We build pallet racking and the machines that serve it, and several customers are moving to deep lanes that no truck can enter.
We need a battery-driven four-way pallet shuttle that runs under stored pallets, picks one up, and travels both along the lane and across the aisle.

1. Payload 1,500 kg on a 1,200 x 1,000 mm steel pallet, long side across the lane. Its three flat runners, 50 mm wide, lie across the lane at the middle and both edges. The load's centre may be 50 mm off the middle in any direction and 0.9 m above the rails.
2. Existing racking: lane rail webs 964 mm apart, aisle rails 1,000 mm apart inside, all running faces level. Stored pallets stand 195 mm above them. Pass under and lift clear by at least 12 mm each way.
3. At most 1,300 mm long in the lane direction, and at most 420 kg.
4. At least 1.1 m/s empty and 0.8 m/s loaded, with 0.5 m/s² loaded. Lifting, and changing direction, at most 2.5 s each.
5. Twenty moves an hour of 40 m each, for 8 hours on one charge.
6. Indoors, 0 to 40 °C, dry and dusty.
7. An emergency stop at each end to ISO 13850. No voltage above 60 V.
8. A dead vehicle must be towable out of its lane and liftable by crane. The battery comes out from above with hand tools, no part of it over 15 kg.
9. 200 vehicles a year, at a build cost of no more than EUR 15,000 each.
10. We are a steel fabrication and machining shop. There is no money for casting dies or injection moulds, and two fitters build each vehicle.

**Design reasoning**

**What the racking and the load dictate**

I size everything at the mass limit: 1,500 + 420 = 1,920 kg, or 18.8 kN.

- Height: pallets stand at 195 mm. Deck tops at 175 mm when down and 215 mm when up leave 20 mm each way, so the stroke is 40 mm. Wheels, drives and battery must fit below that.
- Aisle travel, on four wheels 650 mm apart along the aisle: 1,920 / 4 = 480 kg each. A load 50 mm off adds 1,500 x 50 / 650 / 2 = 58 kg. Braking adds 1,500 x 0.5 x 0.9 / 0.65 / 9.81 / 2 = 53 kg. A diagonal offset brings the worst wheel to about 600 kg.
- Decks: with the load 50 mm off and decks 494 mm apart, one deck takes 750 + 152 = 902 kg, perhaps all on the middle runner. Braking in the aisle, with the load's centre 0.67 m above the decks, adds 1,500 x 0.5 x 0.67 / 0.494 / 9.81 = 104 kg.

**Two directions, three states, few motors**

| Question | Option | Verdict |
|---|---|---|
| Travel drive | One servo per direction | Simple, but a second 1.5 kW servo, drive and gearbox stand idle half the time |
| | One servo, gearbox with two crossed outputs | Chosen; both wheel sets always turn, and the one on the rail pulls |
| Decks and wheel change | Hydraulic cylinders | At 100 bar a 28 mm bore carries 6.2 kN, but pump, tank and hoses need room and can leak |
| | Separate electric lifts | A second servo, drive and gear train |
| | One cam train with three states | Chosen; one 750 W servo does both |
| Lane wheels | Four, 50 mm wide | Up to about 585 kg on the worst wheel against 500 kg allowed |
| | Eight, 50 mm wide | Chosen; 240 kg each at rest, and 480 kg if an uneven rail leaves four carrying a centred load. With the load off centre and braking that is again 585 kg if the outer four carry, and about 635 kg if the inner four do, which stays open |

The cost aim settles the first two: two servos instead of four.

**Wheels that share one hub**

Polyurethane tyres of 125 mm diameter carry about 10 kg per mm of width. Lane wheels are 50 mm wide (500 kg) and aisle wheels 65 mm (650 kg, against 600). All twelve have the same keyed hub, end washer and cap. Lane cartridges use two sealed 6206 bearings. Aisle cartridges use a double-row 3206 outside and a 6206 inside, 52 mm apart.

**Travel drive**

The wheel shafts need 1,920 x 0.5 x 0.0625 = 60 N m to accelerate and about 24 N m to roll, 84 N m in all. The servo gives 4.8 N m x 16 x 0.85 = 65 N m continuously and 130 N m peak. At 3,000 / 16 = 187 rpm the speed is 1.23 m/s.

One output turns the lane shaft. On each side a main chain drives both inner wheels, and short chains drive the outer ones. The other output drives two aisle shafts by chain. Telescopic cardan shafts follow the aisle wheels up and down. With all 130 N m on one 15-tooth sprocket, an 08B chain pulls 130 / 0.0305 = 4.3 kN, about a quarter of its breaking load.

**One turn of the cams**

Four shafts each carry a cam under a deck roller and a crank pin in a slotted plate on a wheel carrier.

- At -112°, decks are down and aisle wheels up.
- At 0°, decks are up on the cams' dwell.
- At +124°, the aisle wheels are down at dead centre. They press 16 mm below the lane wheels, so these leave their rails.

The pin passes over its top while the decks move, so the aisle wheels end at the same height.

Decks and payload weigh 15.2 kN. The flank's steepest lever is about 27.7 mm: 421 N m at the cams, 210 N m at the lift shaft through the 2:1 gears, and about 260 N m with friction. The wheel change needs 18.8 kN x 19.6 mm = 369 N m at the cams, about 230 N m at the shaft with friction. Loaded strokes run at 60°/s and take 1.9 s and 2.1 s. An empty shuttle with its decks down needs both to change direction. A 150:1 gearbox would give 2.4 x 150 x 0.8 = 288 N m continuously, but no more than 60°/s: (112 + 124) / 60 = 3.9 s, against 2.5 s allowed. The gearbox is therefore 85:1. With it the cams reach 60 x 150 / 85 = 106°/s, and both strokes together take 236 / 106 = 2.2 s, ramps left out. The servo gives 2.4 x 85 x 0.8 = 163 N m continuously and 295 N m at its peak, against 260 N m for about two seconds; its heating, and its brake's hold in mid-stroke, are to be tested with a full load.

Pins in the cams run in grooves of the gear cases. The groove ends stop the lift 3° past either end state and show on the bench whether the gears are in time.

**Decks and frame**

Each deck is a 15 mm plate with a 40 x 20 mm rib. With 902 + 104 = 1,006 kg at mid-span, each end carries 4.9 kN. The rib's lower face sees 4.9 kN x 444 mm / 10,600 mm³ = 205 MPa, about 60% of S355's yield. Where the rib runs out, the plate sees 4.9 kN x 100 mm / 5,475 mm³ = 89 MPa. The middle sags about 3 mm.

The end plates bring the load in from the lane wheels, so their windows for cardan shaft and chain are closed all round. They are cut 12 mm thick, of which 2 mm are milled off at the gear cases' seats. I estimate 66 MPa at the window corners, to be confirmed with strain gauges.

**Staying between two sets of rails**

Four polyurethane rollers guide the shuttle in the lane, 956 mm across. Four steel rollers go down with the aisle wheels, 994 mm across and 11 mm deep between the rails. Their coned ends find the rails from 9 mm off. The shuttle stops within 5 mm of the crossing's mark and frees its travel brake while the wheels go down.

**What 200 a year allows**

No piece needs a casting die or injection mould.

| Pieces | Material | Process and what it asks |
|---|---|---|
| Frame plates, carriers | S355, 10 to 15 mm | Laser, weld; bores and seats machined after welding |
| Deck plates, ribs, lugs | S355, 15 and 20 mm | Laser, weld; a tab places each lug |
| Hood | DC01, 2 mm | Laser, fold, roll, weld, powder coat |
| End panels | Stainless 304, 1.5 mm | Laser |
| Floor, guards, small brackets | S235, 3 and 5 mm | Laser, fold, zinc |
| Wheel cores, housings, axles, most shafts | C45 | Turned; fits ground |
| Eccentric shafts, roller studs, aisle rollers | 42CrMo4 | Turned from quenched and tempered bar |
| Gears, cams, groove plates | 16MnCr5 | Hobbed or milled, case-hardened |
| Gear cases, guide blocks | 6061 | Milled |
| Tyres | Polyurethane, 93 Shore A | Hot-cast onto the finished core |

Bought: servos, gearboxes, chains, sprockets, cardan shafts, bearings, battery modules, drives, sensors and switches.

**Power, stop circuit and cables**

Two 48 V, 20 Ah modules hold 1,920 Wh. I estimate a mean draw of 200 W, so a shift takes 1,600 Wh. Each stop button has two channels to a safety relay, which drops the contactor and the drives' torque. Only the start button resets it. All motors and sensors sit on the frame or hood, so no cable crosses a moving joint. Hood leads end in two plugs under the lid.

**Building and rescuing it**

1. Weld and machine the frame, then fit the floor and lane wheel cartridges.
2. Fit idlers, deck guides, aisle shafts, electrics and the lift gearmotor.
3. Time each gear case on the bench and push it into its coupling.
4. Fit the travel unit, chains, cardan shafts and carriers.
5. Lower the hood on, then fit battery, lid and decks.

For towing, each end of the floor has a hook slot, and a socket on each end panel takes 24 V to free the travel brake. With a socket at the rear only, it would be out of reach whenever the front faces the aisle. For lifting, eye bolts replace the four shoulder screws in the deck guides. Under the lid the inner battery module lifts out, and the outer one slides into its place and follows.

**Check against the brief**

| Need | Verdict |
|---|---|
| 1 Payload | Not shown yet: worst aisle wheel 600 of 650 kg, but on level rails and by a rule of thumb for tyres; on uneven rails a lane wheel can take about 635 kg against 500. The buyer must give the rails' tolerance, and the tyres must be rated for these loads or made wider. Deck 205 MPa; its fatigue at the rib's welded ends, and the loads of an emergency stop, are to be worked out; full-load test to follow |
| 2 Racking | Met: 4 mm a side in the lane, 3 mm in the aisle; 20 mm under the pallet, 17 mm lift at the sagging middle |
| 3 Length, mass | Met: 1,164 mm over the antennas. Adding up the parts gives about 376 kg, against 330 kg for a shuttle of the same class, so the first vehicle is to be weighed |
| 4 Speed, times | Speed met by calculation: 1.23 m/s, 84 of 130 N m peak. Without ramps, 1.9 s and 2.1 s loaded, and 2.2 s when an empty shuttle changes direction from or to decks down; there the ramps may add 0.27 s at most, and are to be calculated. The lift servo's heating and brake are to be tested |
| 5 Shift | To be tested: 83% of the charge on an estimated draw |
| 6 Dust, temperature | To be tested; bearings are sealed and the controller is covered |
| 7 Stops, voltage | Stops provided at both ends, stop function to be tested; 48 V system, its peak when braking on a full battery to be measured |
| 8 Recovery, battery | Battery met: modules of 10.2 and 9.8 kg. Lifting has four points, but if two carry 420 kg, each takes 210 kg, against 230 kg for an M10 eye bolt to DIN 580 pulled straight and 170 kg at 45°; a spreader and rated long eye bolts must be specified. Towing provided for, with a hook slot and a brake release at both ends; the towing itself is still to be tested |
| 9 Cost | Not costed; quotes and shop hours are needed before release. Two servos, one hub for twelve wheels and one gear for eight places serve it |
| 10 Shop | No dies or injection moulds needed; fitting time to be tested |

Trade-offs I accept:

- A loaded lift stroke goes beyond the servo's continuous torque, 260 against 163 N m, with 13% in hand at its peak.
- The outer runners rest on just 29 mm of each deck end, so the shuttle must find both pallet edges and stop midway within 5 mm. If a runner misses the decks, a load 50 mm off can tip over the middle one, so the controller must refuse to lift a pallet unless both edges were found and the stop is that close. That interlock is still to be written and tested, and the hazard stays open until then. Before release this is to be tried with pallets off their place.
- Raised aisle rollers clear the rails by only 4 mm.
- With its aisle wheels down, the shuttle can stand on rails but not on a flat floor.

design.py (build123d, millimetres) builds the pieces and their assembly, and ends with product, the parts list, where each made piece names the folder of its shop programs. Its other words: bodies: what moves as one, the first standing still; joins: how the copies of a body hold; joints: a tree, each at 0 in the pose drawn; stops: copies that meet at the end of a range; loops: pins that close a linkage; couples: gears, screws, belts and cables; followers: pushed along until they touch; rolls: how it runs on the floor; cables: drawn only; order: each copy with the way it comes from, and how far; show: about six seconds of the product at work; along: threaded on before the wire is fixed; carries: the load of its use; yearly: how many are made in a year; spec: the ratings, loads, sizes and flows of such a product; drives: what moves each axis; tools: tool points with their payload. Part 1 of 4:

FILE: design.py
"""Four-way pallet shuttle for 1,500 kg. X runs along the aisle, Y along the lane; it stands on its lane wheels, decks up."""

import math

from build123d import *


LOW = (Align.CENTER, Align.CENTER, Align.MIN)
HIGH = (Align.CENTER, Align.CENTER, Align.MAX)
SIDES = (1, -1)


def polar(radius, angle):
    return radius * math.cos(math.radians(angle)), radius * math.sin(math.radians(angle))


# ---- Hood
BODY_W, BODY_L, CORNER_R = 946, 1140, 45
SHEET = 2  # also the inside radius of its bends
HEM_Z, SIDE_HEM_Z, SHOULDER_Z, LID_Z = 18, 28, 168, 159
RAMP_X, LEDGE_X, LID_W = 155, 128, 286
SEAM_Y = 500  # where the end skirts meet the side skirts
ARCH_R, ARCH_Z, LINER_L = 72.5, 80, 28
PANEL_W, PANEL_TOP, PANEL_R, PANEL_T = 212, 101, 8, 1.5
PANEL_STUDS = [(s * 118, z) for s in SIDES for z in (30, 98)]
LAMP_X, BAR_X, LAMP_Z = 207, 173, 81
LAMP_W, LAMP_H, LAMP_STUDS = 20, 76, 52
BAR_W, BAR_H, BAR_SCREWS = 20, 68, 84
ANTENNA_AT, ANTENNA_W, ANTENNA_H, ANTENNA_T = (-90, 135), 72, 38, 12
EYE_X, EYE_W, EYE_Z = 34, 17, 128  # notch for the sensor that looks out
SLOT_Y, SLOT_L, SLOT_W = 540, 24, 13  # slot for the sensor that looks up
STOP_AT, START_AT, KEY_AT, PORT_AT = (-55, 77), (30, 76), (79, 76), (-9, 43)
PORT_W, PORT_H = 27, 15
CHARGE_AT, CHARGE_STUDS = (55, 70), 60  # charging contacts on the rear panel
BOX_AT, BOX_STUDS = (122, 141), 90  # junction box behind each end skirt
RELEASE_AT = (-12, 78)  # socket on each end panel that frees the travel brake of a dead shuttle
SIDE_PORT_AT = (-168, 128)  # on the right; the left skirt is the same one turned round
CLIP_RUN, CLIP_DROP = (440, -535), 6  # x and y along which a side sensor's lead hangs under the shoulder
LID_SCREWS = [(134, y) for y in (-330, -150, 150, 330)]
FACE_Y, BACK_Y = BODY_L / 2, BODY_L / 2 - SHEET

# ---- Decks
DECK_X, DECK_W, DECK_L, DECK_T, TREAD_T = 247, 146, 958, 15, 3
DECK_TOP, STROKE, OVERRUN = 215, 40, 1
DECK_Z = DECK_TOP - TREAD_T - DECK_T
WELL_W, WELL_L, WELL_H = 152, 970, 12
GUIDE_Y, GUIDE_D, GUIDE_PLAY = 300, 25, 0.08
RIB_W, RIB_L, RIB_T, RIB_TAPER, RIB_TIP = 40, 688, 20, 28, 14
# A guide hangs from a shoulder screw, with two flats in a slot of the rib: it can't turn, but finds its own block, and lets the deck bend
TANG_W, TANG_PLAY, TANG_FLOAT, TANG_DROP, TANG_R = 20, 0.1, 0.75, 0.5, 5
HANGER_D, HANGER_L, HANGER_HEAD, HANGER_K, HANGER_THREAD = 12, 10, 18, 8, 16  # ISO 7379 shoulder screw M10
WELD_LEG = 6  # of the fillets round rib and lugs, which sink into the hood with them
TROUGH_W, TROUGH_L, TROUGH_H = RIB_W + 2 * WELD_LEG + 2, RIB_L + 2 * WELD_LEG + 2, 21  # closes the well under the rib
TREAD_PITCH, TREAD_BAR, TREAD_GROOVE, TREAD_STEP, TREAD_DEEP = 50, 30, 3, 6.5, 0.6  # rolled five-bar pattern, milled in as grooves
TREAD_SCREWS = [(s * 66, y) for s in SIDES for y in (-425, -25, 425)]
DECK_HOLE = 20

# ---- Wheels: all twelve have one hub; z runs outward, to the wheel's face at WHEEL_OUT
WHEEL_D, WHEEL_W, CORE_D, CAP_D, CAP_T, CAP_PCD = 125, 50, 100, 76, 3, 64
RIM_D, TYRE_LIP = 110, 3.5  # the tyre wraps round the rim's outer edge
WHEEL_OUT, FLANGE_ROOM, HUB_IN, HUB_OUT, CAP_SEAT = 55, 15, 26, 46.5, 53
AISLE_X, AISLE_Z, AISLE_FACE = 325, 77.5, 569
AISLE_W, AISLE_BACK = 65, 12
LANE_FACE, LANE_Z, OUTER_Y = 467, WHEEL_D / 2, 414
BEARING_D, BEARING_OD, BEARING_W, DOUBLE_W, RING_D, BALLS_D = 30, 62, 16, 23.8, 40, 46  # ISO 15 sizes 6206 and 3206
SEAT_D, SEAT_OD, CASE_SEAT = BEARING_D + 0.01, BEARING_OD - 0.02, BEARING_OD + 0.02  # k6 on shafts, N7 in wheel housings, H7 in gear cases; the bearings have C3 clearance for it
COLLAR_D, SHAFT_D, SLIP = 38, 25, 0.02  # hubs slip on
HOUSING_D, HOUSING_OUT, FLANGE_D, FLANGE_T, FLANGE_PCD = 70, 24, 94, 7, 82
# Inner ends of the housings. An aisle wheel carries twice as much, so its bearings stand 52 apart and the outer one has two rows: 5.6 of 30 kN, 13,000 h at full load
LANE_IN, AISLE_IN = -20, -48
WAIST_D, WAIST_LAND = 29.5, 2  # an axle is relieved between its seats; the bearing spacer centres on the lands
AXLE_OVER, AXLE_STUB = 6, 25  # from a housing to the axle's shoulder, and on to its end
CLIP_D, CLIP_T, CLIP_GROOVE = 28.6, 1.5, 1.6  # DIN 471 for 30 mm
KEY_W, KEY_H, KEY_DEEP, KEY_HUB = 8, 7, 4, 3.3  # DIN 6885
KEYS = SHORT_KEY, CAM_KEY, GEAR_KEY, COUPLING_KEY, OUTPUT_KEY, LONG_KEY, LIFT_KEY = 18, 25, 28, 36, 40, 50, 70  # those of the travel drive have 90 MPa at its peak torque
WASHER_D, WASHER_T = 36, 6
END_TAP, CAP_TAP, EDGE_TAP, GUIDE_TAP = 18, 7, 11, 20  # depths of blind threads
FLANGE_SCREWS = [polar(FLANGE_PCD / 2, 45 + 90 * k) for k in range(4)]

# ---- Frame
PLATE, FLOOR_T = 10, 3
FRAME_Z, FRAME_TOP = HEM_Z, SHOULDER_Z - SHEET - WELL_H
SIDE_X, SIDE_L, SIDE_TOP = LANE_FACE - WHEEL_OUT, 1060, SHOULDER_Z - SHEET - 2  # outer face
PILLOW_H, PILLOW_BOLTS, PILLOW_TAP, PILLOW_Y = 36.5, 56, 15, (-113, 140)  # UCPA205
PARTITION_X = AISLE_X - PILLOW_H  # outer face
BAY_X = PARTITION_X - PLATE
AISLE_Y = AISLE_FACE - WHEEL_OUT
CARRIER_Y, CARRIER_T = AISLE_Y - AISLE_BACK, 15  # outer face
CASE_Y, CASE_T, CASE_L, CASE_H = 430, 33, 568, 135  # outer face, and one half's thickness
END_Y = CASE_Y - 2 * CASE_T  # the seat of a gear case
# The end plates are cut thicker. Once the frame is welded, both seats are milled in one set-up, parallel within 0.05, and their dowel holes reamed in line:
# the rigid lift line then sees 0.5 mrad of the 1.1 that its play takes up
END_T, END_SEAT = 12, CASE_L + 6
# The window for cardan shaft and pair chain is closed all round, so the 640 N m from the lane wheels give 66 MPa at its corners
PASS_X, PASS_Z, PASS_R = (301, 377), (30, 103), (24, 24, 20, 12)  # its corners: inner low, inner high, outer low, outer high
BED_TOP, TRAVEL_BED_Y, LIFT_BED_Y = FRAME_Z + PLATE, (-128, 12), (-274, -182)
BED_STEP = (-22, -70)  # the travel bed is cut back to here for the battery
POST_W, POST_H, POST_SLOT, POST_SLOT_Z = 40, 115, 26, 98
NOTCH_W, NOTCH_Z = 50, 128  # cable way through end plate and gear case
PLUG_Z, PLUG_SCREWS, PLUG_L = 144, 64, 40  # the hood's plug and socket, outside each notch
CABLE_WAYS = {"stop": (-19, PLUG_Z, 4), "button": (-12, PLUG_Z, 4), "loom": (-3, PLUG_Z, 7), "antenna": (6, PLUG_Z, 3), "charge": (15, PLUG_Z, 7), "switch": (0, 131, 3)}  # x, z, diameter
HELD_X, HELD_Z = 32, {"torque off": 121, "drives": 136}  # two pairs of clips on the front end plate hold the lift drive's leads above the coupling
HOOD_SCREWS_Y, FLOOR_SCREWS_Y = (-230, 0, 230), (-452, -150, 150, 452)
FLOOR_END, FLOOR_NOSE = 460, (470, 562)  # the floor closes the underside, all but the four wheel wells
FLOOR_BAY = (AISLE_X, 444)  # where the aisle guide rollers and their pads go down
TOW_Y, TOW_L, TOW_W = 536, 40, 16  # a slot in each nose of the floor takes a tow hook
CLINCH_HOLE, BIG_CLINCH_HOLE = 5.4, 8.75  # for M4 and M6 clinch nuts
ROLLER_AT, ROLLER_D, ROLLER_W, ROLLER_TOP, ANGLE_T = (458, 500), 40, 14, 26, 5  # lane guide rollers
ROLLER_BOLTS = (52, 80)
# Aisle guide rollers. They go down with the carriers and run 11 deep between the aisle rails, 3 clear a side. Their cones find the rails from 9 off:
# the shuttle stops within 5 of the crossing's mark, and frees its travel brake while the wheels go down, so that the cones can roll it to the middle
AISLE_GAUGE, SIDE_PLAY = 1000, 3  # between the rails' inner flanks
SIDE_ROLLER_D, SIDE_ROLLER_DROP, SIDE_ROLLER_CONE, SIDE_ROLLER_LIP = 48, 17, (6, 5), 27  # its underside below the pad; its cone across and high
SIDE_ROLLER_AT = (264, (AISLE_GAUGE - SIDE_ROLLER_D) / 2 - SIDE_PLAY)
SMALL_OD, SMALL_W, SMALL_SHIM = 32, 10, 1.2  # ISO 15 size 6201, under a DIN 988 support ring
FOOT_X, FOOT_Z, PAD_L, PAD_W, PAD_T, PAD_EDGE = 280, 33, 70, 42, 12, 15  # a carrier's foot, and the pad under it

# ---- Travel drive
PITCH, TEETH, IDLER_TEETH, CHAIN_ROLLER, TOOTH_W = 12.7, 15, 13, 8.51, 7.2  # ISO 606 08B-1
SPROCKET_L, DRIVE_SPROCKET_L, IDLER_SLOT, IDLER_STUD = 28, 48, 20, 28
INNER_Y = 251.25
# An idler lifts the lower run of each pair chain off the floor; its slot takes up 2%
PAIR_IDLER_Y, PAIR_IDLER_TEETH, PAIR_SLOT = 328, 11, (45, 57)
LANE_SHAFT_Y, LANE_SHAFT_Z, LANE_SHAFT_L, UNIT_BOLTS, UNIT_T = -84, 117, 900, 99, 14  # self-aligning UCFL205 at each end, clamped where the gearbox has put the shaft
AISLE_SHAFT_Z, AISLE_SHAFT_L = 65, 430
# The gearbox: a planetary stage of 110 drives a through shaft, the aisle output. From that a mitre pair of 80 turns a lay shaft, which lies 50 behind
# the lane shaft, and a spur pair of 60 the hollow output on it
TRAVEL_X, TRAVEL_Z, TRAVEL_RATIO = 81, 84, 16
TRANSFER_X, TRANSFER_W, TRANSFER_Y, TRAVEL_MOTOR_Y = 103, 132, (-122, 11), 96  # the case of those two pairs, and the motor's flange
TRAVEL_FEET = [(TRANSFER_X + s * (TRANSFER_W / 2 + 10), y) for s in SIDES for y in (-104, -6)]
SPROCKET_X = SIDE_X + LANE_IN - AXLE_OVER  # outer end of the lane sprockets
STAND_OFF = SIDE_X - PLATE - SPROCKET_X + TOOTH_W / 2  # from a plate to the chain that its idler carries
ROW = SPROCKET_L - TOOTH_W  # between the rows of a double sprocket
RIGHT_CHAIN_Y = TRAVEL_BED_Y[0] - STAND_OFF
LEFT_CHAIN_Y = RIGHT_CHAIN_Y - ROW
# The idlers' slots take up 2.5% of a main chain, 1.8% of the right aisle chain, and 2.8% of the left one, which runs over one idler and under another
IDLER_SPAN, RIGHT_IDLER_X, UNDER_IDLER_X, OVER_IDLER_X, OVER_IDLER_Z = 66, 198, -140, -60, 96
POSTS = [(RIGHT_IDLER_X, RIGHT_CHAIN_Y + STAND_OFF), *((x, LEFT_CHAIN_Y + STAND_OFF) for x in (UNDER_IDLER_X, OVER_IDLER_X))]  # their faces towards the chains
GUARD_Z, GUARD_SCREWS = BED_TOP + POST_H, [(x, y + PLATE / 2) for x, y in POSTS]
MIDDLE_RUNS, RIGHT_RUNS = (-28, -17, -9), (184, 206, 212, 190)  # x of cables that are tied to the chain guard
YOKE_D, YOKE_L, CROSS_D, FORK_EYE = 45, 46, 12, 16

# ---- Lift
# The gearbox rides on the lift shaft and leans on a torque arm; with the arm's screw out, it swings up and the motor comes off.
# Two planetary stages lie in its neck, and a crown wheel of 120 in its drum
LIFT_Y, LIFT_Z, LIFT_RATIO, LIFT_MOTOR_X = -222, 86, 85, 140
LIFT_BOX_W, DRUM_D, DRUM_W = 84, 132, 50
ARM_X, ARM_Y, ARM_T, ARM_EYE = 210, -282, 8, 32  # the arm's rubber bush, and the face of the post that holds it
COUPLING_Y, COUPLING_D, COUPLING_L, COUPLING_SCREWS = 308.5, 45, 83, 42  # between the lift shaft and the pinion shafts
MODULE, GEAR_TEETH, PINION_TEETH, GEAR_W, GEAR_HUB, BACKLASH = 3, 40, 20, 24, 30, 0.25
IDLER_X = MODULE * (GEAR_TEETH + PINION_TEETH) / 2
CAM_X = IDLER_X + MODULE * GEAR_TEETH
CASE_LIP, LIP_D = 2, 54
GEAR_ROOM, PINION_ROOM = MODULE * (GEAR_TEETH + 2) + 3, MODULE * (PINION_TEETH + 2) + 4
CASE_BORES = (-CAM_X, -IDLER_X, 0, IDLER_X, CAM_X)
CASE_BOLTS = [(a * x, b * 57) for a in SIDES for x in (150, 272) for b in SIDES]
CASE_DOWELS = [(a * 40, -57) for a in SIDES]
GEAR_Y = CASE_Y - CASE_T
CAM_Y, CAM_T, HEAD_Y, HEAD_T = 432, 20, 459, 14.5  # inner faces of the cam and of the crank head
HEAD_D, HEAD_EYE = 42, 22  # the head is a web, round the shaft and round the pin
CAM_R, CAM_BASE, CAM_OFFSET = 62, 21.5, 25  # dwell, base circle, and the centre of the flank's arc
CAM_HOLES = [polar(40, angle) for angle in (100, 135, 170)]  # tooling holes
NIPPLE_AT = (105, 37)  # greases the gears, through a bracket's hole that the inner half of a case has to spare
THROW, PIN_ANGLE, GROOVE_PLAY = STROKE / 2, 34, 0.1
FOLLOWER_D, FOLLOWER_W, STUD_D = 32, 15, 12
STUD_PITCH, STUD_THREAD, STUD_FLATS, STUD_BAR, STUD_HEAD = 1.5, 14, 19, 22, 3.5
# Seen along the shaft, a lug's nose lies inside its roller and 2 clear of the crank, so no error along the lane can bring it onto either.
# A tab in a slot of the deck plate places it for welding
LUG_W, LUG_T, LUG_Y, LUG_NOSE, TAB_W, TAB_H, TAB_PLAY = 40, 15, 451.5, 14, 20, 12, 0.4
LUG_PLACES = [(CAM_X - DECK_X, s * (LUG_Y + LUG_T / 2)) for s in SIDES]  # on a deck
FOLLOWER_Z = LIFT_Z + CAM_R + FOLLOWER_D / 2
CAM_DOWN, CAM_OVER = 2 * PIN_ANGLE - 180, 90 + PIN_ANGLE  # cam angles for decks down, and for aisle wheels down at dead centre
# A pin in each cam runs in a groove of the case, whose ends stop it just past either state, well before the dwell ends. They also time the gears:
# a case is built with both pins against the same end, and one tooth out shows as 7 mm
CAM_PAST, DWELL_PAST = 3, 16
STOP_R, STOP_D, STOP_L, STOP_PRESS, STOP_GROOVE, STOP_DEEP = 45, 10, 30, 0.03, 12, 10
STOP_ANGLE = 90 + (CAM_OVER + CAM_DOWN) / 2  # where the pin stands as drawn, so that its groove is symmetric
CARRIER_UP = THROW - polar(THROW, PIN_ANGLE)[1]  # how far the carriers can still rise
GROOVE_Z, GROOVE_L, GROOVE_H, GROOVE_T = LIFT_Z + THROW - CARRIER_UP, 110, 64, 12
GROOVE_SCREWS = [(a * 44, b * 17) for a in SIDES for b in SIDES]
BLOCK_W, BLOCK_H, BLOCK_D = 70, 66, 50
BUSH_OD, BUSH_L, BUSH_PRESS = 30, 30, 0.04  # ISO 4379, s6 in H7; two to a block
BLOCK_FACE = BAY_X - DECK_X  # from the guide's axis to the face that is screwed on
BLOCK_SCREWS = [(a * 25, z) for a in SIDES for z in (12, BLOCK_H - 12)]
DECK_BLOCK_Z, GUIDE_HEAD_D, GUIDE_HEAD_T = FRAME_TOP - TROUGH_H - 1 - BLOCK_H, 38, 5
CARRIER_GUIDE_X, CARRIER_GUIDE_Y = 105, 464.5
# A carrier's blocks are tapped. They go onto their guides first, and are screwed from outside through clearance holes, wherever the guides hold them
CARRIER_FACE, BLOCK_TAP = CARRIER_Y - CARRIER_T - CARRIER_GUIDE_Y, 18
BRACKET_W, BRACKET_H, BRACKET_D, BRACKET_BACK, BRACKET_SCREWS = 40, 134, 55, 8, 74
WINDOW, WINDOW_R = BLOCK_H + STROKE + 2 * OVERRUN, 8.5
CARRIER_BLOCK_Z = LIFT_Z + WINDOW / 2 - OVERRUN - BLOCK_H - CARRIER_UP
NECK_Z, NECK_D, NECK_W = (WINDOW + BRACKET_H) / 4, 21, 5.2  # groove in a carrier guide for the tip of its set screw

# ---- Electrics, each unit with its centre, turn about z and size
# The battery is two modules, each narrow enough for the opening under the lid: the inner one lifts out, the outer one slides into its place and follows
BATTERY_AT, BATTERY_SIZE, BATTERY_STEP, BATTERY_NOTCH, BATTERY_FOOT = (-75, 142), (100, 418, 134), 101, 24, 3
BATTERY_REBATE, LINK_Y, LINK_W, LINK_H, LINK_ENDS = (11, 22), 60, 26, 22, (-81, 20)  # under the rib trough; the channel for the lead between them, from the inner one's middle
BATTERY_SCREWS = [(BATTERY_AT[0] + x, BATTERY_AT[1] + s * 130) for x in (38, -46) for s in SIDES]  # the washers of the second pair clamp both modules
BATTERY_STUDS = [(BATTERY_AT[0] - BATTERY_STEP - 38, y) for _, y in BATTERY_SCREWS[:2]]  # the outer module's far feet slide under their washers
BATTERY_NUTS, SLEEVE_D, SLEEVE_H = BATTERY_SCREWS + BATTERY_STUDS, 10, BATTERY_FOOT + 0.2
DRIVE_SIZE, CONTACTOR_SIZE, FUSE_SIZE = (140, 76, 34), (54, 44, 40), (64, 30, 40)
CONVERTER_SIZE, RELAY_SIZE, RADIO_SIZE, READER_SIZE = (70, 70, 36), (90, 66, 45), (70, 50, 26), (44, 40, 34)
EAR = 6  # from a unit's end to its screw
FLOOR_UNITS = {"Servo drive": [((190, 150), 90, DRIVE_SIZE), ((104, -312), 0, DRIVE_SIZE)], "Contactor": [((196, 38), 0, CONTACTOR_SIZE)],
               "Safety relay": [((-105, -318), 0, RELAY_SIZE)], "Code reader": [((0, -314), 90, READER_SIZE)],
               "Fuse": [((80, 335), 0, FUSE_SIZE)], "Converter": [((183, 301), 90, CONVERTER_SIZE)]}
BOARD_AT, BOARD_L, BOARD_W, BOARD_T, SPACER_H = (-148, -231), 150, 90, 1.6, 10
BOARD_HOLES = [(a * 69, b * 39) for a in SIDES for b in SIDES]
# A cover stands on the lift bed and shuts the board in. Each plug passes a slot in its roof, and each lead a tight hole in the rubber sheet on it
COVER_L, COVER_W, COVER_POST, SEAL_T, PLUG_SLOT = BOARD_L + 4, BOARD_W + 8, 20, 2, 7  # inside
COVER_Z, RADIO_X = BED_TOP + SPACER_H + BOARD_T + COVER_POST + SHEET, -20  # its top, which carries the radio
COVER_UNITS = {"Radio": [((BOARD_AT[0] + RADIO_X, BOARD_AT[1]), 0, RADIO_SIZE)]}
RADIO_SCREWS = [(RADIO_X + s * (RADIO_SIZE[0] / 2 + EAR), 0) for s in SIDES]
# Sockets: x, y, ways, the lead's diameter. Two have the same number of ways only where their plugs may be swapped: the CAN ports, and the two decks' switches
SOCKETS = {"left down": (-55, -37, 3, 3), "deck up": (-36, -37, 7, 3), "wheels down": (-13, -37, 6, 3), "safety": (7, -37, 5, 4), "reader": (25, -37, 4, 4),
           "drives": (42, -37, 4, 4), "radio": (-33, 37, 4, 4), "battery": (-16, 37, 4, 4), "supply": (35, 37, 8, 4), "right down": (55, 37, 3, 3),
           "front": (52, -14, 12, 7), "rear": (52, 14, 11, 7)}
SOCKET_PIECES = {3: "Deck switch socket", 4: "Board socket", 5: "Safety socket", 6: "Wheel switch socket", 7: "Lift switch socket", 8: "Supply socket",
                 11: "Rear loom socket", 12: "Loom socket"}
SOCKET_H = 10
# Four switches of 3 mm range: at the head of a deck guide, under each deck's rib, and at a carrier's guide block
SWITCH_NOSE, SWITCH_TAIL, SWITCH_GAP, SWITCH_SCREWS = 14, 16, 1.5, (14, 26)
SWITCH_HOLES = {"wheels down": 18, "deck down": BLOCK_FACE, "deck up": 44}  # along the bracket, from its foot
SWITCH_BRACKETS = {"deck up": (GUIDE_HEAD_D / 2 - DECK_X + SWITCH_GAP + SWITCH_NOSE, -GUIDE_Y),
                   "wheels down": (BLOCK_W / 2 - CARRIER_GUIDE_X + SWITCH_GAP + SWITCH_NOSE, -CARRIER_GUIDE_Y)}  # on the floor
RIB_SWITCH = (215, DECK_Z - RIB_T - STROKE - OVERRUN - 1 - SWITCH_NOSE)  # y and z of the bracket on the right partition; the left one is at -y


def unit_screws(units):
    """Where the screws of electrical units stand, in plan."""
    return [(x + s * polar(size[0] / 2 + EAR, turn)[0], y + s * polar(size[0] / 2 + EAR, turn)[1])
            for copies in units.values() for (x, y), turn, size in copies for s in SIDES]


# ---- Chain runs. A wheel is (x, y, teeth, 1 if the chain goes round it anticlockwise or -1)
def pitch_radius(teeth):
    return PITCH / 2 / math.sin(math.pi / teeth)


def chain_legs(wheels):
    """For each wheel: the heading and length of the run that leaves it, and the wrap on the next one, in pitches."""
    pairs = list(zip(wheels, wheels[1:] + wheels[:1]))
    runs = []
    for (x0, y0, n0, s0), (x1, y1, n1, s1) in pairs:
        far, step = math.hypot(x1 - x0, y1 - y0), s1 * pitch_radius(n1) - s0 * pitch_radius(n0)
        runs.append((math.degrees(math.atan2(y1 - y0, x1 - x0) - math.asin(step / far)), math.sqrt(far**2 - step**2) / PITCH))
    return [(heading, run, (wheel[3] * (after - heading)) % 360 * wheel[2] / 360)
            for (heading, run), (after, _), (_, wheel) in zip(runs, runs[1:] + runs[:1], pairs)]


def chain_length(wheels):
    return sum(run + wrap for _, run, wrap in chain_legs(wheels))


def tensioned(wheels_at, slack):
    """The wheels, with the idler at that height between slack and tight at which an even number of links is taut."""
    loose, tight = slack
    links = 2 * math.ceil(chain_length(wheels_at(loose)) / 2)
    for _ in range(40):
        middle = (loose + tight) / 2
        loose, tight = (middle, tight) if chain_length(wheels_at(middle)) < links else (loose, middle)
    return wheels_at(loose)


def chain_laid(wheels, gap):
    """The pins of a chain whose first wheel has a tooth gap at that angle, and the angle of a gap on each wheel."""
    legs = chain_legs(wheels)
    along = (wheels[0][3] * (gap - legs[0][0]) + 90) * wheels[0][2] / 360 % 1
    pins, gaps = [], []
    for (heading, run, wrap), (x0, y0, n0, s0), (x1, y1, n1, s1) in zip(legs, wheels, wheels[1:] + wheels[:1]):
        start = Vector(x0, y0) + Vector(polar(pitch_radius(n0), heading - 90 * s0))
        while along < run:
            pins.append(start + Vector(polar(along * PITCH, heading)))
            along += 1
        along -= run
        gaps.append(heading - 90 * s1 + s1 * along * 360 / n1)
        while along < wrap:
            pins.append(Vector(x1, y1) + Vector(polar(pitch_radius(n1), heading - 90 * s1 + s1 * along * 360 / n1)))
            along += 1
        along -= wrap
    return pins, gaps[-1:] + gaps[:-1]


MAIN_WHEELS = tensioned(lambda z: [(-INNER_Y, LANE_Z, TEETH, 1), (INNER_Y, LANE_Z, TEETH, 1), (LANE_SHAFT_Y + IDLER_SPAN, z, IDLER_TEETH, -1),
                                   (LANE_SHAFT_Y, LANE_SHAFT_Z, TEETH, 1), (LANE_SHAFT_Y - IDLER_SPAN, z, IDLER_TEETH, -1)], (96, 80))
MAIN_PINS, MAIN_GAPS = chain_laid(MAIN_WHEELS, -90 + INNER_Y / PITCH * 360 / TEETH)
PAIR_WHEELS = tensioned(lambda z: [(INNER_Y, LANE_Z, TEETH, 1), (PAIR_IDLER_Y, z, PAIR_IDLER_TEETH, -1), (OUTER_Y, LANE_Z, TEETH, 1)], PAIR_SLOT)
PAIR_PINS, PAIR_GAPS = chain_laid(PAIR_WHEELS, MAIN_GAPS[1])
RIGHT_WHEELS = tensioned(lambda z: [(TRAVEL_X, TRAVEL_Z, TEETH, 1), (AISLE_X, AISLE_SHAFT_Z, TEETH, 1), (RIGHT_IDLER_X, z, IDLER_TEETH, -1)], (112, 86))
RIGHT_PINS, RIGHT_GAPS = chain_laid(RIGHT_WHEELS, 0)
LEFT_WHEELS = tensioned(lambda z: [(TRAVEL_X, TRAVEL_Z, TEETH, -1), (-AISLE_X, AISLE_SHAFT_Z, TEETH, -1), (UNDER_IDLER_X, z, IDLER_TEETH, 1),
                                   (OVER_IDLER_X, OVER_IDLER_Z, IDLER_TEETH, -1)], (110, 86))
LEFT_PINS, LEFT_GAPS = chain_laid(LEFT_WHEELS, 0)
SIDE_SLOT_Z = round(MAIN_WHEELS[2][1])

# ---- Features that many pieces share
THREAD = {3: 0.5, 4: 0.7, 5: 0.8, 6: 1, 8: 1.25, 10: 1.5, 12: 1.75, 14: 2}
CLEAR = {3: 3.4, 4: 4.5, 5: 5.5, 6: 6.6, 8: 9, 10: 11, 12: 13.5, 14: 15.5}
SINK = 2.24  # ISO 10642 head, in diameters


def tap_drill(size):
    return round(size - THREAD[size] + 0.01, 1)


def drill_depth(size, depth):
    return math.ceil(depth + 3 * THREAD[size])


def tapped(size, depth):
    """A blind tapped hole down from each current location, with the tap drill's run-on and point."""
    core, deep = tap_drill(size) / 2, drill_depth(size, depth)
    half = [(0, 0, 0), (size / 2, 0, 0), (size / 2, 0, -depth), (core, 0, -depth), (core, 0, -deep), (0, 0, -deep - core / math.tan(math.radians(59)))]
    add(Solid.revolve(Face(Wire.make_polygon(half)), 360, Axis.Z), mode=Mode.SUBTRACT)


def sunk(size, depth):
    """A clearance hole with a countersink for ISO 10642, down from each current location."""
    CounterSinkHole(CLEAR[size] / 2, SINK * size / 2, depth, 90)


def keyseat(diameter, middle, length):
    """A closed DIN 6885 keyway on the +x side of a shaft that lies along z."""
    plane = Plane((diameter / 2 - KEY_DEEP, 0, middle), x_dir=(0, 0, 1), z_dir=(1, 0, 0))
    with BuildSketch(plane) as slot:
        SlotOverall(length, KEY_W)
    extrude(slot.sketch, amount=KEY_DEEP + 1, dir=(1, 0, 0), mode=Mode.SUBTRACT)


def keyway(bore, reach=400):
    """A DIN 6885 keyway right through a hub on the z axis, on its +x side."""
    Box(bore / 2 + KEY_HUB, KEY_W, reach, align=(Align.MIN, Align.CENTER, Align.CENTER), mode=Mode.SUBTRACT)


def stepped(start, *steps, edge=0.5, bore=False):
    """Points (radius, z) of a turned outline from z = start through steps (diameter, up to z), with every outside corner chamfered."""
    way, points = -1 if bore else 1, []
    for k, (diameter, end) in enumerate(steps):
        radius = diameter / 2
        before, after = (j not in range(len(steps)) or way * (diameter - steps[j][0]) > 3 * edge for j in (k - 1, k + 1))
        points += [(radius - way * edge, start), (radius, start + edge)] if before else [(radius, start)]
        points += [(radius, end - edge), (radius - way * edge, end)] if after else [(radius, end)]
        start = end
    return points


def revolved(outside, inside=None):
    """Turns an outline, and its bore if it has one, about z."""
    inside = inside or [(0, outside[0][1]), (0, outside[-1][1])]
    revolve(Face(Wire.make_polygon([(r, 0, z) for r, z in outside + inside[::-1]])), Axis.Z)


def folded(points, thickness, plane):
    """The section of a bent sheet whose face runs through the points; the metal lies to their right, the inside radius is one thickness."""
    points = [Vector(p) for p in points]
    rights = [(b - a).normalized().rotate(Axis.Z, -90) for a, b in zip(points, points[1:])]
    under = [p + (u + v) * (thickness / (1 + u.dot(v))) for p, u, v in zip(points, rights[:1] + rights, rights + rights[-1:])]
    face = Face(Wire.make_polygon(under + points[::-1]))
    for top, below, u, v in zip(points[1:], under[1:], rights, rights[1:]):
        inner, outer = (top, below) if u.cross(v).Z > 0 else (below, top)
        for corner, radius in ((inner, thickness), (outer, 2 * thickness)):
            face = face.fillet_2d(radius, [min(face.vertices(), key=lambda w: (Vector(w) - corner).length)])
    return plane * face


def arch(x, z, radius):
    """A wheel arch, open downward, in the current sketch."""
    with Locations((x, z - 100)):
        SlotCenterToCenter(200, 2 * radius, rotation=90, mode=Mode.SUBTRACT)


# ======== Hood
def make_end_skirt():
    ledge_z = LID_Z - SHEET
    foot_x = RAMP_X - (SHOULDER_Z - ledge_z)
    with BuildPart() as skirt:
        with BuildSketch(Plane.XY.offset(HEM_Z)):
            RectangleRounded(BODY_W, BODY_L, CORNER_R)
            RectangleRounded(BODY_W - 2 * SHEET, BODY_L - 2 * SHEET, CORNER_R - SHEET, mode=Mode.SUBTRACT)
            with Locations((0, -SEAM_Y)):
                Rectangle(2 * BODY_W, BODY_L, align=(Align.CENTER, Align.MAX), mode=Mode.INTERSECT)
        extrude(amount=SHOULDER_Z - HEM_Z)
        with BuildSketch(Plane.XZ.offset(SEAM_Y - 1)):
            Polygon((-foot_x, ledge_z), (foot_x, ledge_z), (RAMP_X, SHOULDER_Z), (-RAMP_X, SHOULDER_Z), align=None)
            with Locations((0, 0)):
                RectangleRounded(PANEL_W, 2 * PANEL_TOP, PANEL_R)
            with Locations((EYE_X, SHOULDER_Z)):
                RectangleRounded(EYE_W, 2 * (SHOULDER_Z - EYE_Z), 2)
            with Locations(ANTENNA_AT):
                Circle(6.25)
            for s in SIDES:
                with Locations((s * AISLE_X, ARCH_Z - 100)):
                    SlotCenterToCenter(200, 2 * ARCH_R, rotation=90)
                with Locations((s * (AISLE_X + 100), 0)):
                    Rectangle(200, 2 * SIDE_HEM_Z)
                with Locations((s * BAR_X, LAMP_Z)):
                    RectangleRounded(BAR_W, BAR_H, 2)
                    with GridLocations(0, BAR_SCREWS, 1, 2):
                        Circle(CLEAR[3] / 2)
                with Locations((s * LAMP_X, LAMP_Z)):
                    Circle(4)
                    with GridLocations(0, LAMP_STUDS, 1, 2):
                        Circle(CLEAR[4] / 2)
        extrude(amount=FACE_Y, mode=Mode.SUBTRACT)
    return skirt.part


def make_side_skirt():  # arches and sensor window
    with BuildPart() as skirt:
        with BuildSketch():
            with Locations((0, SIDE_HEM_Z)):
                Rectangle(2 * SEAM_Y, SHOULDER_Z - SIDE_HEM_Z, align=(Align.CENTER, Align.MIN))
            for y in (-OUTER_Y, -INNER_Y, INNER_Y, OUTER_Y):
                arch(y, LANE_Z, ARCH_R)
            with Locations(SIDE_PORT_AT):
                Rectangle(PORT_W, PORT_H, mode=Mode.SUBTRACT)
        extrude(amount=SHEET)
    return skirt.part


def make_shoulder():
    ledge_z = LID_Z - SHEET
    top = [(LEDGE_X, ledge_z), (RAMP_X - (SHOULDER_Z - ledge_z), ledge_z), (RAMP_X, SHOULDER_Z), (BODY_W / 2 + 1, SHOULDER_Z)]
    with BuildPart() as shoulder:
        extrude(folded(top, SHEET, Plane.XZ), amount=FACE_Y, both=True)
        with BuildSketch():
            RectangleRounded(BODY_W - 2 * SHEET, BODY_L - 2 * SHEET, CORNER_R - SHEET)
            with Locations((DECK_X, 0)):
                RectangleRounded(WELL_W, WELL_L, 3, mode=Mode.SUBTRACT)
            with Locations(*LID_SCREWS):
                Circle(CLINCH_HOLE / 2, mode=Mode.SUBTRACT)
        extrude(amount=2 * SHOULDER_Z, mode=Mode.INTERSECT)
    return shoulder.part


def pan(width, length, height):
    """A sheet with its four edges folded up, by its inside width and length."""
    for plane, across, along in ((Plane.XZ, width, length), (Plane.YZ, length, width)):
        section = [(-across / 2, height), (-across / 2, SHEET), (across / 2, SHEET), (across / 2, height)]
        extrude(folded(section, SHEET, plane), amount=along / 2 - SHEET - 1, both=True)


def make_deck_well():
    with BuildPart() as well:
        pan(WELL_W, WELL_L, WELL_H)
        with BuildSketch():
            RectangleRounded(TROUGH_W, TROUGH_L, 3)
            with Locations(*[(x, math.copysign(CAM_Y + CAM_T + 0.5, y)) for x, y in LUG_PLACES]):
                RectangleRounded(LUG_W + 2 * WELD_LEG + 4, 45, 4)  # for a lug with its welds and its roller
            with Locations(*[(BAY_X + PLATE / 2 - DECK_X, y) for y in HOOD_SCREWS_Y]):
                Circle(3)
        extrude(amount=SHEET, mode=Mode.SUBTRACT)
    return well.part


def make_rib_trough():  # keeps fingers and splinters out of the drive while the deck is up
    with BuildPart() as trough:
        pan(TROUGH_W, TROUGH_L, TROUGH_H)
        with BuildSketch():
            with GridLocations(0, 2 * GUIDE_Y, 1, 2):
                Circle(GUIDE_D / 2 + 1.5)
            with Locations((0, RIB_SWITCH[0])):
                Circle(5.5)
        extrude(amount=SHEET, mode=Mode.SUBTRACT)
    return trough.part


def make_arch_liner():
    with BuildPart() as liner:
        with BuildSketch():
            with Locations((0, -100)):
                SlotCenterToCenter(200, 2 * (ARCH_R + SHEET), rotation=90)
            arch(0, 0, ARCH_R)
            with Locations((0, HEM_Z - ARCH_Z)):
                Rectangle(400, 400, align=(Align.CENTER, Align.MAX), mode=Mode.SUBTRACT)
        extrude(amount=LINER_L)
    return liner.part


def make_centre_lid():
    with BuildPart() as lid:
        with BuildSketch():
            RectangleRounded(LID_W, BODY_L, 2)
            with GridLocations(0, 2 * SLOT_Y, 1, 2):
                RectangleRounded(SLOT_L, SLOT_W, 3, mode=Mode.SUBTRACT)
            with Locations(*[(s * x, y) for s in SIDES for x, y in LID_SCREWS]):
                Circle(2.5, mode=Mode.SUBTRACT)
        extrude(amount=SHEET)
    return lid.part


def panel(holes):
    with BuildPart() as plate:
        with BuildSketch():
            with Locations((0, HEM_Z - FLOOR_T)):
                RectangleRounded(PANEL_W + 44, PANEL_TOP - HEM_Z + 11, 3, align=(Align.CENTER, Align.MIN))
            with Locations(PORT_AT):
                Rectangle(PORT_W, PORT_H, mode=Mode.SUBTRACT)
            for at, diameter in [(STOP_AT, 22.3), *holes, *((stud, 6) for stud in PANEL_STUDS)]:  # IEC 60947-5-1 hole for the stop button
                with Locations(at):
                    Circle(diameter / 2, mode=Mode.SUBTRACT)
        extrude(amount=PANEL_T)
    return plate.part


def make_control_panel():
    return panel([(START_AT, 22.3), (KEY_AT, 19.2), (RELEASE_AT, 16.2)])


def make_rear_panel():
    return panel([(CHARGE_AT, 14), (RELEASE_AT, 16.2), *(((CHARGE_AT[0] + s * CHARGE_STUDS / 2, CHARGE_AT[1]), CLEAR[4]) for s in SIDES)])


EYE_SIZE, EYE_SCREWS = (28, 11, 20), 18  #: along its lens, thick, deep
EYE_LEG_X, EYE_LEG_Y = EYE_X + EYE_SIZE[1] / 2, -SLOT_Y + EYE_SIZE[1] / 2
# The one that looks out is tilted up. It has the face of a stored pallet in its beam from 1.9 m to 0.5 m; from full speed the shuttle needs 1.5 m to slow to a creep
EYE_TILT = 6
EYE_OUT = Plane((EYE_X, -BACK_Y + 2.5 + EYE_SIZE[2], EYE_Z + 11.5), x_dir=(0, 0, 1), z_dir=(0, -1, 0)).location * Rot(0, EYE_TILT, 0)  # the middle of its back
EYE_OUT_SCREWS = [(EYE_OUT * Pos(s * EYE_SCREWS / 2, 0, 5)).position + (EYE_SIZE[1] / 2 + SHEET, 0, 0) for s in SIDES]
EYE_UP = LID_Z - SHEET - 2 - EYE_SIZE[2]  # z of its back


def make_sensor_bracket():
    face = [(-22, EYE_LEG_Y + SHEET), (EYE_LEG_X + SHEET, EYE_LEG_Y + SHEET), (EYE_LEG_X + SHEET, -BACK_Y + SHEET), (EYE_LEG_X + 26, -BACK_Y + SHEET)]
    with BuildPart() as bracket:
        extrude(folded(face, SHEET, Plane.XY.offset(EYE_Z - 3)), amount=31, dir=(0, 0, 1))
        with Locations(*[Plane(at, z_dir=(1, 0, 0)) for at in EYE_OUT_SCREWS],
                       *[Plane((s * EYE_SCREWS / 2, EYE_LEG_Y + SHEET, EYE_UP + 5), z_dir=(0, 1, 0)) for s in SIDES]):
            Hole(CLEAR[3] / 2, SHEET)
    return bracket.part


# ======== Frame
def frame_plate(length, top=FRAME_TOP):
    """The outline of an upright frame plate, in the current sketch."""
    with Locations((0, FRAME_Z)):
        Rectangle(length, top - FRAME_Z, align=(Align.CENTER, Align.MIN))


def shaft_notch():
    with Locations((LANE_SHAFT_Y, LANE_SHAFT_Z + 50)):
        SlotCenterToCenter(100, SHAFT_D + 7, rotation=90, mode=Mode.SUBTRACT)


def housing_seat():
    """Bore and tapped holes for a wheel housing, at each current location of a sketch."""
    Circle(HOUSING_D / 2, mode=Mode.SUBTRACT)
    with Locations(*FLANGE_SCREWS):
        Circle(6 / 2, mode=Mode.SUBTRACT)


def edge_taps(places, z, way):
    with Locations(*[Plane((at, z, PLATE / 2), z_dir=(0, way, 0)) for at in places]):
        tapped(5, EDGE_TAP)


def make_side_plate():
    with BuildPart() as plate:
        with BuildSketch() as outline:
            frame_plate(SIDE_L, SIDE_TOP)
            fillet(outline.vertices(), 8)
            shaft_notch()
            with Locations(*[(y, LANE_Z) for y in (-OUTER_Y, -INNER_Y, INNER_Y, OUTER_Y)]):
                housing_seat()
            for s in SIDES:
                with Locations((LANE_SHAFT_Y + s * UNIT_BOLTS / 2, LANE_SHAFT_Z)):
                    Circle(CLEAR[14] / 2, mode=Mode.SUBTRACT)
                with Locations((LANE_SHAFT_Y + s * IDLER_SPAN, SIDE_SLOT_Z - 4)):
                    SlotCenterToCenter(IDLER_SLOT, 12.5, rotation=90, mode=Mode.SUBTRACT)
                with Locations((s * PAIR_IDLER_Y, sum(PAIR_SLOT) / 2)):
                    SlotCenterToCenter(PAIR_SLOT[1] - PAIR_SLOT[0], 12.5, rotation=90, mode=Mode.SUBTRACT)
                with Locations(*[(s * ROLLER_AT[1], z) for z in ROLLER_BOLTS]):
                    Circle(8 / 2, mode=Mode.SUBTRACT)
        extrude(amount=PLATE)
        edge_taps(FLOOR_SCREWS_Y, FRAME_Z, -1)
    return plate.part


def make_end_plate():
    """z runs outward from its inner face."""
    with BuildPart() as plate:
        with BuildSketch() as outline:
            frame_plate(2 * (SIDE_X - PLATE))
            with Locations((0, FRAME_TOP)):
                RectangleRounded(NOTCH_W, 2 * (FRAME_TOP - NOTCH_Z), 8, mode=Mode.SUBTRACT)
            with Locations(*[(s * sum(PASS_X) / 2, sum(PASS_Z) / 2) for s in SIDES]):
                Rectangle(PASS_X[1] - PASS_X[0], PASS_Z[1] - PASS_Z[0], mode=Mode.SUBTRACT)
            for (x, z), radius in zip([(x, z) for x in PASS_X for z in PASS_Z], PASS_R):
                fillet([outline.vertices().sort_by_distance((s * x, z))[0] for s in SIDES], radius)
            with Locations((0, LIFT_Z)):
                with GridLocations(CAM_X, 0, 3, 1):
                    Circle(22, mode=Mode.SUBTRACT)
                with Locations(*CASE_BOLTS, *CASE_DOWELS):
                    Circle(8 / 2, mode=Mode.SUBTRACT)
                with Locations(*[(s * NIPPLE_AT[0], NIPPLE_AT[1]) for s in SIDES]):  # either way round
                    Circle(10, mode=Mode.SUBTRACT)
        extrude(amount=END_T)
        with Locations((0, LIFT_Z, PLATE)):
            Box(END_SEAT, 2 * FRAME_TOP, END_T, align=LOW, mode=Mode.SUBTRACT)
        edge_taps([0], FRAME_Z, -1)
    return plate.part


def make_partition():
    with BuildPart() as plate:
        with BuildSketch():
            frame_plate(2 * (END_Y - PLATE))
            shaft_notch()
            with Locations(((RIGHT_CHAIN_Y + LEFT_CHAIN_Y) / 2, FRAME_Z + 8)):  # for the aisle chains; closed below, as the plate carries 650 N m on the aisle wheels
                RectangleRounded(46, 96, 5, align=(Align.CENTER, Align.MIN), mode=Mode.SUBTRACT)
            with Locations(*[(s * RIB_SWITCH[0], RIB_SWITCH[1] - down) for s in SIDES for down in SWITCH_SCREWS]):
                Circle(4 / 2, mode=Mode.SUBTRACT)
            with Locations(*[(y, AISLE_SHAFT_Z + s * PILLOW_BOLTS / 2) for y in PILLOW_Y for s in SIDES]):
                Circle(CLEAR[10] / 2, mode=Mode.SUBTRACT)
            with Locations(*[(s * GUIDE_Y + y, DECK_BLOCK_Z + z) for s in SIDES for y, z in BLOCK_SCREWS]):
                Circle(8 / 2, mode=Mode.SUBTRACT)
        extrude(amount=PLATE)
        edge_taps(HOOD_SCREWS_Y, FRAME_Z, -1)
        edge_taps(HOOD_SCREWS_Y, FRAME_TOP, 1)
    return plate.part


def strip(left, right, front, back):
    """A rectangle by its four edges, in the current sketch."""
    with Locations((left, front)):
        Rectangle(right - left, back - front, align=(Align.MIN, Align.MIN))


def make_travel_bed():
    with BuildPart() as bed:
        with BuildSketch() as outline:
            strip(-BAY_X, BAY_X, TRAVEL_BED_Y[0], BED_STEP[1])
            strip(BED_STEP[0], BAY_X, *TRAVEL_BED_Y)
            fillet(outline.vertices().sort_by_distance(BED_STEP)[0], 6)
            strip(UNDER_IDLER_X - POST_W / 2 - 6, OVER_IDLER_X + POST_W / 2 + 6, POSTS[1][1] - 6, TRAVEL_BED_Y[0])  # under the left chain's posts
            with Locations(*TRAVEL_FEET):
                Circle(8 / 2, mode=Mode.SUBTRACT)
        extrude(amount=PLATE)
    return bed.part


def make_lift_bed():
    with BuildPart() as bed:
        with BuildSketch():
            strip(-BAY_X, BAY_X, *LIFT_BED_Y)
            strip(ARM_X - ARM_EYE / 2 - 4, ARM_X + ARM_EYE / 2, ARM_Y - PLATE - 6, LIFT_BED_Y[0])  # under the torque post
            with Locations(BOARD_AT):
                Rectangle(COVER_L + 2 * SHEET + 2, COVER_W + 2 * SHEET + 2)  # the floor of the board's cover
            with Locations((0, LIFT_Y)):
                RectangleRounded(72, DRUM_W + 6, 5, mode=Mode.SUBTRACT)  # the gearbox's drum hangs free in it
            with Locations(*[(BOARD_AT[0] + x, BOARD_AT[1] + y) for x, y in BOARD_HOLES]):
                Circle(3 / 2, mode=Mode.SUBTRACT)
        extrude(amount=PLATE)
    return bed.part


def make_torque_post():
    with BuildPart() as post:
        with BuildSketch() as outline:
            Rectangle(ARM_EYE, LIFT_Z - BED_TOP + ARM_EYE / 2, align=(Align.CENTER, Align.MIN))
            fillet(outline.vertices().group_by(Axis.Y)[-1], 10)
            with Locations((0, LIFT_Z - BED_TOP)):
                SlotCenterToCenter(2, CLEAR[10], mode=Mode.SUBTRACT)
        extrude(amount=PLATE)
    return post.part


def make_tensioner_post():
    with BuildPart() as post:
        with BuildSketch() as outline:
            Rectangle(POST_W, POST_H, align=(Align.CENTER, Align.MIN))
            fillet(outline.vertices().group_by(Axis.Y)[-1], 14)  # clear of the rib trough
            with Locations((0, POST_SLOT_Z - BED_TOP)):
                SlotCenterToCenter(POST_SLOT, 12.5, rotation=90, mode=Mode.SUBTRACT)
        extrude(amount=PLATE)
        edge_taps([0], POST_H, 1)
    return post.part


GUARD_X, GUARD_Y = (-214, 214), (-178, -71)
GUARD_TIES = [(x, y) for x in (-172, -156, -105, -37, -1, 178, 194) for y in (-164, -84)]

def make_chain_guard():
    """It lies over both aisle chains and the lane shaft, on either side of the gearbox, and the cables that cross them are tied to it."""
    with BuildPart() as guard:
        with BuildSketch() as outline:
            strip(*GUARD_X, *GUARD_Y)
            with Locations((TRANSFER_X, TRANSFER_Y[0] - 4)):
                Rectangle(TRANSFER_W + 8, 100, align=(Align.CENTER, Align.MIN), mode=Mode.SUBTRACT)
            fillet(outline.vertices(), 5)
            with Locations(*[(x, y + PLATE + 16) for x, y in POSTS[1:]]):
                RectangleRounded(POST_W, 24, 4, mode=Mode.SUBTRACT)  # for a spanner on the idlers' nuts
            with Locations(*GUARD_SCREWS):
                Circle(CLEAR[5] / 2, mode=Mode.SUBTRACT)
            with Locations(*GUARD_TIES):
                Circle(2.5, mode=Mode.SUBTRACT)
        extrude(amount=FLOOR_T)
    return guard.part


FLOOR_SCREWS = [*((s * (BAY_X + PLATE / 2), y) for s in SIDES for y in HOOD_SCREWS_Y), *((s * (SIDE_X - PLATE / 2), y) for s in SIDES for y in FLOOR_SCREWS_Y),
                *((0, s * (END_Y - PLATE / 2)) for s in SIDES)]
SWITCH_FEET = [(x + along, y) for x, y in SWITCH_BRACKETS.values() for along in SWITCH_SCREWS]
FLOOR_NUTS = unit_screws(FLOOR_UNITS) + SWITCH_FEET


def make_floor_tray():
    with BuildPart() as tray:
        with BuildSketch() as outline:
            Rectangle(2 * SIDE_X + 2, 2 * FLOOR_END)
            with GridLocations(0, 2 * (FLOOR_BAY[1] + 50), 1, 2):
                Rectangle(2 * FLOOR_BAY[0], 100, mode=Mode.SUBTRACT)
            Rectangle(FLOOR_NOSE[0], 2 * FLOOR_NOSE[1])
            fillet(outline.vertices(), 5)
            with Locations(*[(a * (SIDE_X + 9), b * y) for a in SIDES for b in SIDES for y in (INNER_Y, OUTER_Y)]):
                RectangleRounded(20, 48, 4, mode=Mode.SUBTRACT)  # for the wheel housings' flanges
            with Locations(FLOOR_UNITS["Code reader"][0][0]):
                RectangleRounded(28, 28, 4, mode=Mode.SUBTRACT)
            with GridLocations(0, 2 * TOW_Y, 1, 2):
                SlotOverall(TOW_L, TOW_W, mode=Mode.SUBTRACT)
            for places, diameter in ((FLOOR_SCREWS, CLEAR[5]), (BATTERY_NUTS, BIG_CLINCH_HOLE), (FLOOR_NUTS, CLINCH_HOLE)):
                with Locations(*places):
                    Circle(diameter / 2, mode=Mode.SUBTRACT)
        extrude(amount=FLOOR_T)
    return tray.part


def make_roller_bracket():
    """x runs out from the side plate."""
    reach, foot = ROLLER_AT[0] - SIDE_X, ROLLER_TOP + 1 + ANGLE_T
    with BuildPart() as bracket:
        extrude(folded([(ANGLE_T, ROLLER_BOLTS[1] + 14), (ANGLE_T, foot), (reach + 11, foot)], ANGLE_T, Plane.XZ), amount=18, both=True)
        with Locations(*[Plane((ANGLE_T, 0, z), z_dir=(1, 0, 0)) for z in ROLLER_BOLTS], Plane.XY.shift_origin((reach, 0, 0)).offset(foot)):
            Hole(CLEAR[8] / 2, ANGLE_T)
    return bracket.part


def make_switch_bracket():
    with BuildPart() as bracket:
        extrude(folded([(FLOOR_T, SWITCH_HOLES["deck up"] + 8), (FLOOR_T, FLOOR_T), (SWITCH_SCREWS[1] + 7, FLOOR_T)], FLOOR_T, Plane.XZ), amount=11, both=True)
        with Locations(*[Plane((FLOOR_T, 0, z), z_dir=(1, 0, 0)) for z in SWITCH_HOLES.values()]):
            Hole(8 / 2, FLOOR_T)  # M8 x 1
        with Locations(*[(x, 0, FLOOR_T) for x in SWITCH_SCREWS]):
            Hole(CLEAR[4] / 2, FLOOR_T)
    return bracket.part


# ======== Wheel cartridge
CAP_OUTSIDE = [(CAP_D / 2, 0), (CAP_D / 2, CAP_T - 1), (CAP_D / 2 - 1, CAP_T)]
CAP_SCREWS = [polar(CAP_PCD / 2, 45 + 90 * k) for k in range(4)]
WASHER_OUTSIDE = stepped(0, (WASHER_D, WASHER_T))
WASHER_BORE = [(CLEAR[8] / 2, 0), (CLEAR[8] / 2, WASHER_T - (SINK * 8 - CLEAR[8]) / 2), (SINK * 8 / 2, WASHER_T)]


def core_outlines(width, back):
    """Outside and bore, by the wheel's width and by how far its plate stands back."""
    return (stepped(WHEEL_OUT - width, (RIM_D, WHEEL_OUT - TYRE_LIP), (CORE_D, WHEEL_OUT), edge=0.3),
            stepped(WHEEL_OUT - width, (FLANGE_D + 2, FLANGE_ROOM - back), (HOUSING_D + 6, HUB_IN), (SHAFT_D, HUB_OUT), (WASHER_D + 4, CAP_SEAT), (CAP_D + 0.4, WHEEL_OUT), bore=True))


def housing_outlines(inner, width, back):
    """Outside and bore, by the housing's inner end, the width of its outer bearing, and how far its plate stands back."""
    return (stepped(inner, (HOUSING_D - 0.04, -back), (FLANGE_D, FLANGE_T - back), (HOUSING_D, HOUSING_OUT)),
            stepped(inner, (SEAT_OD, inner + BEARING_W), (LIP_D, HOUSING_OUT - width), (SEAT_OD, HOUSING_OUT), bore=True))


def between_bearings(inner, width):
    return HOUSING_OUT - width - inner - BEARING_W


def axle_outline(inner):
    return stepped(inner - AXLE_OVER - AXLE_STUB, (SHAFT_D - SLIP, inner - AXLE_OVER), (SEAT_D, HOUSING_OUT), (COLLAR_D, HUB_IN), (SHAFT_D - SLIP, HUB_OUT - 0.5))


def axle_keys(inner):
    return inner - AXLE_OVER - AXLE_STUB / 2, (HUB_IN + HUB_OUT - 0.5) / 2


def end_taps(outside, size=8, depth=END_TAP, ends=(0, -1)):
    with Locations(*[Plane((0, 0, outside[end][1]), z_dir=(0, 0, 1 if end else -1)) for end in ends]):
        tapped(size, depth)


def wheel_core(width, back):
    with BuildPart() as core:
        revolved(*core_outlines(width, back))
        keyway(SHAFT_D)
        with Locations(*[(x, y, CAP_SEAT) for x, y in CAP_SCREWS]):
            tapped(3, CAP_TAP)
    return core.part


def make_wheel_core():
    return wheel_core(WHEEL_W, 0)


def make_aisle_wheel_core():
    return wheel_core(AISLE_W, AISLE_BACK)


def wheel_tyre(width):
    with BuildPart() as core:
        revolved(core_outlines(width, 0)[0])
    with BuildPart() as tyre:
        with Locations((0, 0, WHEEL_OUT - 0.3)):
            Cylinder(WHEEL_D / 2, width - 0.6, align=HIGH)
        fillet(tyre.edges().filter_by(GeomType.CIRCLE), 3)
        add(core.part, mode=Mode.SUBTRACT)
    return tyre.part


def make_tyre():
    return wheel_tyre(WHEEL_W)


def make_aisle_tyre():
    return wheel_tyre(AISLE_W)


def make_hub_cap():
    with BuildPart() as cap:
        revolved(CAP_OUTSIDE)
        with Locations(*[(x, y, CAP_T) for x, y in CAP_SCREWS]):
            sunk(3, CAP_T)
    return cap.part


def wheel_housing(inner, width, back):
    with BuildPart() as housing:
        revolved(*housing_outlines(inner, width, back))
        with Locations(*FLANGE_SCREWS):
            Hole(CLEAR[6] / 2)
    return housing.part


def make_wheel_housing():
    return wheel_housing(LANE_IN, BEARING_W, 0)


def make_aisle_housing():
    return wheel_housing(AISLE_IN, DOUBLE_W, AISLE_BACK)


def stub_axle(inner, width, tapped_ends):
    with BuildPart() as axle:
        revolved(axle_outline(inner))
        with Locations((0, 0, inner)):
            Cylinder(SEAT_D, CLIP_GROOVE, align=HIGH, mode=Mode.SUBTRACT)
            Cylinder(CLIP_D / 2, CLIP_GROOVE, align=HIGH)
        with Locations((0, 0, inner + BEARING_W + WAIST_LAND)):
            Cylinder(SEAT_D, between_bearings(inner, width) - 2 * WAIST_LAND, align=LOW, mode=Mode.SUBTRACT)
            Cylinder(WAIST_D / 2, between_bearings(inner, width) - 2 * WAIST_LAND, align=LOW)
        end_taps(axle_outline(inner), ends=tapped_ends)
        for middle in axle_keys(inner):
            keyseat(SHAFT_D, middle, SHORT_KEY)
    return axle.part


def make_stub_axle():
    return stub_axle(LANE_IN, BEARING_W, (0, -1))


def make_aisle_axle():
    return stub_axle(AISLE_IN, DOUBLE_W, (-1,))


def bearing_spacer(inner, width):
    """It stands between the inner rings, as long as the housing's lip between the outer ones."""
    with BuildPart() as spacer:
        revolved(*ring_outlines(COLLAR_D, between_bearings(inner, width)))
    return spacer.part


def make_bearing_spacer():
    return bearing_spacer(LANE_IN, BEARING_W)


def make_aisle_bearing_spacer():
    return bearing_spacer(AISLE_IN, DOUBLE_W)


def make_end_washer():
    with BuildPart() as washer:
        revolved(WASHER_OUTSIDE, WASHER_BORE)
    return washer.part


# ======== Long shafts, each along z with its keyways (middle, length) on +x
LANE_SHAFT = stepped(-LANE_SHAFT_L / 2, (SHAFT_D - SLIP, LANE_SHAFT_L / 2), edge=1)
LANE_SHAFT_KEYS = [(SPROCKET_L / 2 - SPROCKET_X, GEAR_KEY), (TRANSFER_X, LONG_KEY), (SPROCKET_X - SPROCKET_L / 2, GEAR_KEY)]
AISLE_SHAFT = stepped(-AISLE_SHAFT_L / 2, (SHAFT_D - SLIP, AISLE_SHAFT_L / 2), edge=1)
AISLE_SHAFT_KEYS = [(12.5 - AISLE_SHAFT_L / 2, SHORT_KEY), (RIGHT_CHAIN_Y - ROW / 2, GEAR_KEY), (AISLE_SHAFT_L / 2 - 12.5, SHORT_KEY)]
LIFT_SHAFT = stepped(0.5 - COUPLING_Y, (BEARING_D - SLIP, COUPLING_Y - 0.5), edge=1)
LIFT_SHAFT_KEYS = [(COUPLING_SCREWS / 2 - COUPLING_Y, COUPLING_KEY), (LIFT_Y, LIFT_KEY), (COUPLING_Y - COUPLING_SCREWS / 2, COUPLING_KEY)]
SHAFT_END, PINION_STEP = CASE_T - CASE_LIP - 0.5, END_Y - GEAR_Y - 2  # from a gear's middle to its shaft's end in the case, and to where the bearing seat begins
PINION_SHAFT = stepped(COUPLING_Y + 0.5 - GEAR_Y, (BEARING_D - SLIP, PINION_STEP), (SEAT_D, SHAFT_END), edge=1)
PINION_SHAFT_KEYS = [(COUPLING_Y + COUPLING_SCREWS / 2 - GEAR_Y, COUPLING_KEY), (0, GEAR_KEY)]
IDLER_SHAFT = stepped(-SHAFT_END, (SEAT_D, SHAFT_END), edge=1)
IDLER_SHAFT_KEYS = [(0, GEAR_KEY)]
HEAD_Z = HEAD_Y - GEAR_Y
ECCENTRIC = stepped(-SHAFT_END, (SEAT_D, HEAD_Z + 1))
ECCENTRIC_KEYS = [(0, GEAR_KEY), (CAM_Y + CAM_T / 2 - 0.5 - GEAR_Y, CAM_KEY)]
RELIEF_D, RELIEF_W = 27.5, 4
# Studs: length behind the face that they clamp to, length before it, bar, and the head's flats
TRACK_STUD, AISLE_STUD = (STUD_THREAD, FOLLOWER_W, STUD_BAR, STUD_FLATS), (PAD_T + 13, SMALL_SHIM + SMALL_W, 19, 16)


def keyed_shaft(outside, keys):
    revolved(outside)
    for middle, length in keys:
        keyseat(round(2 * outside[1][0]), middle, length)


def make_lane_shaft():
    with BuildPart() as shaft:
        keyed_shaft(LANE_SHAFT, LANE_SHAFT_KEYS)
    return shaft.part
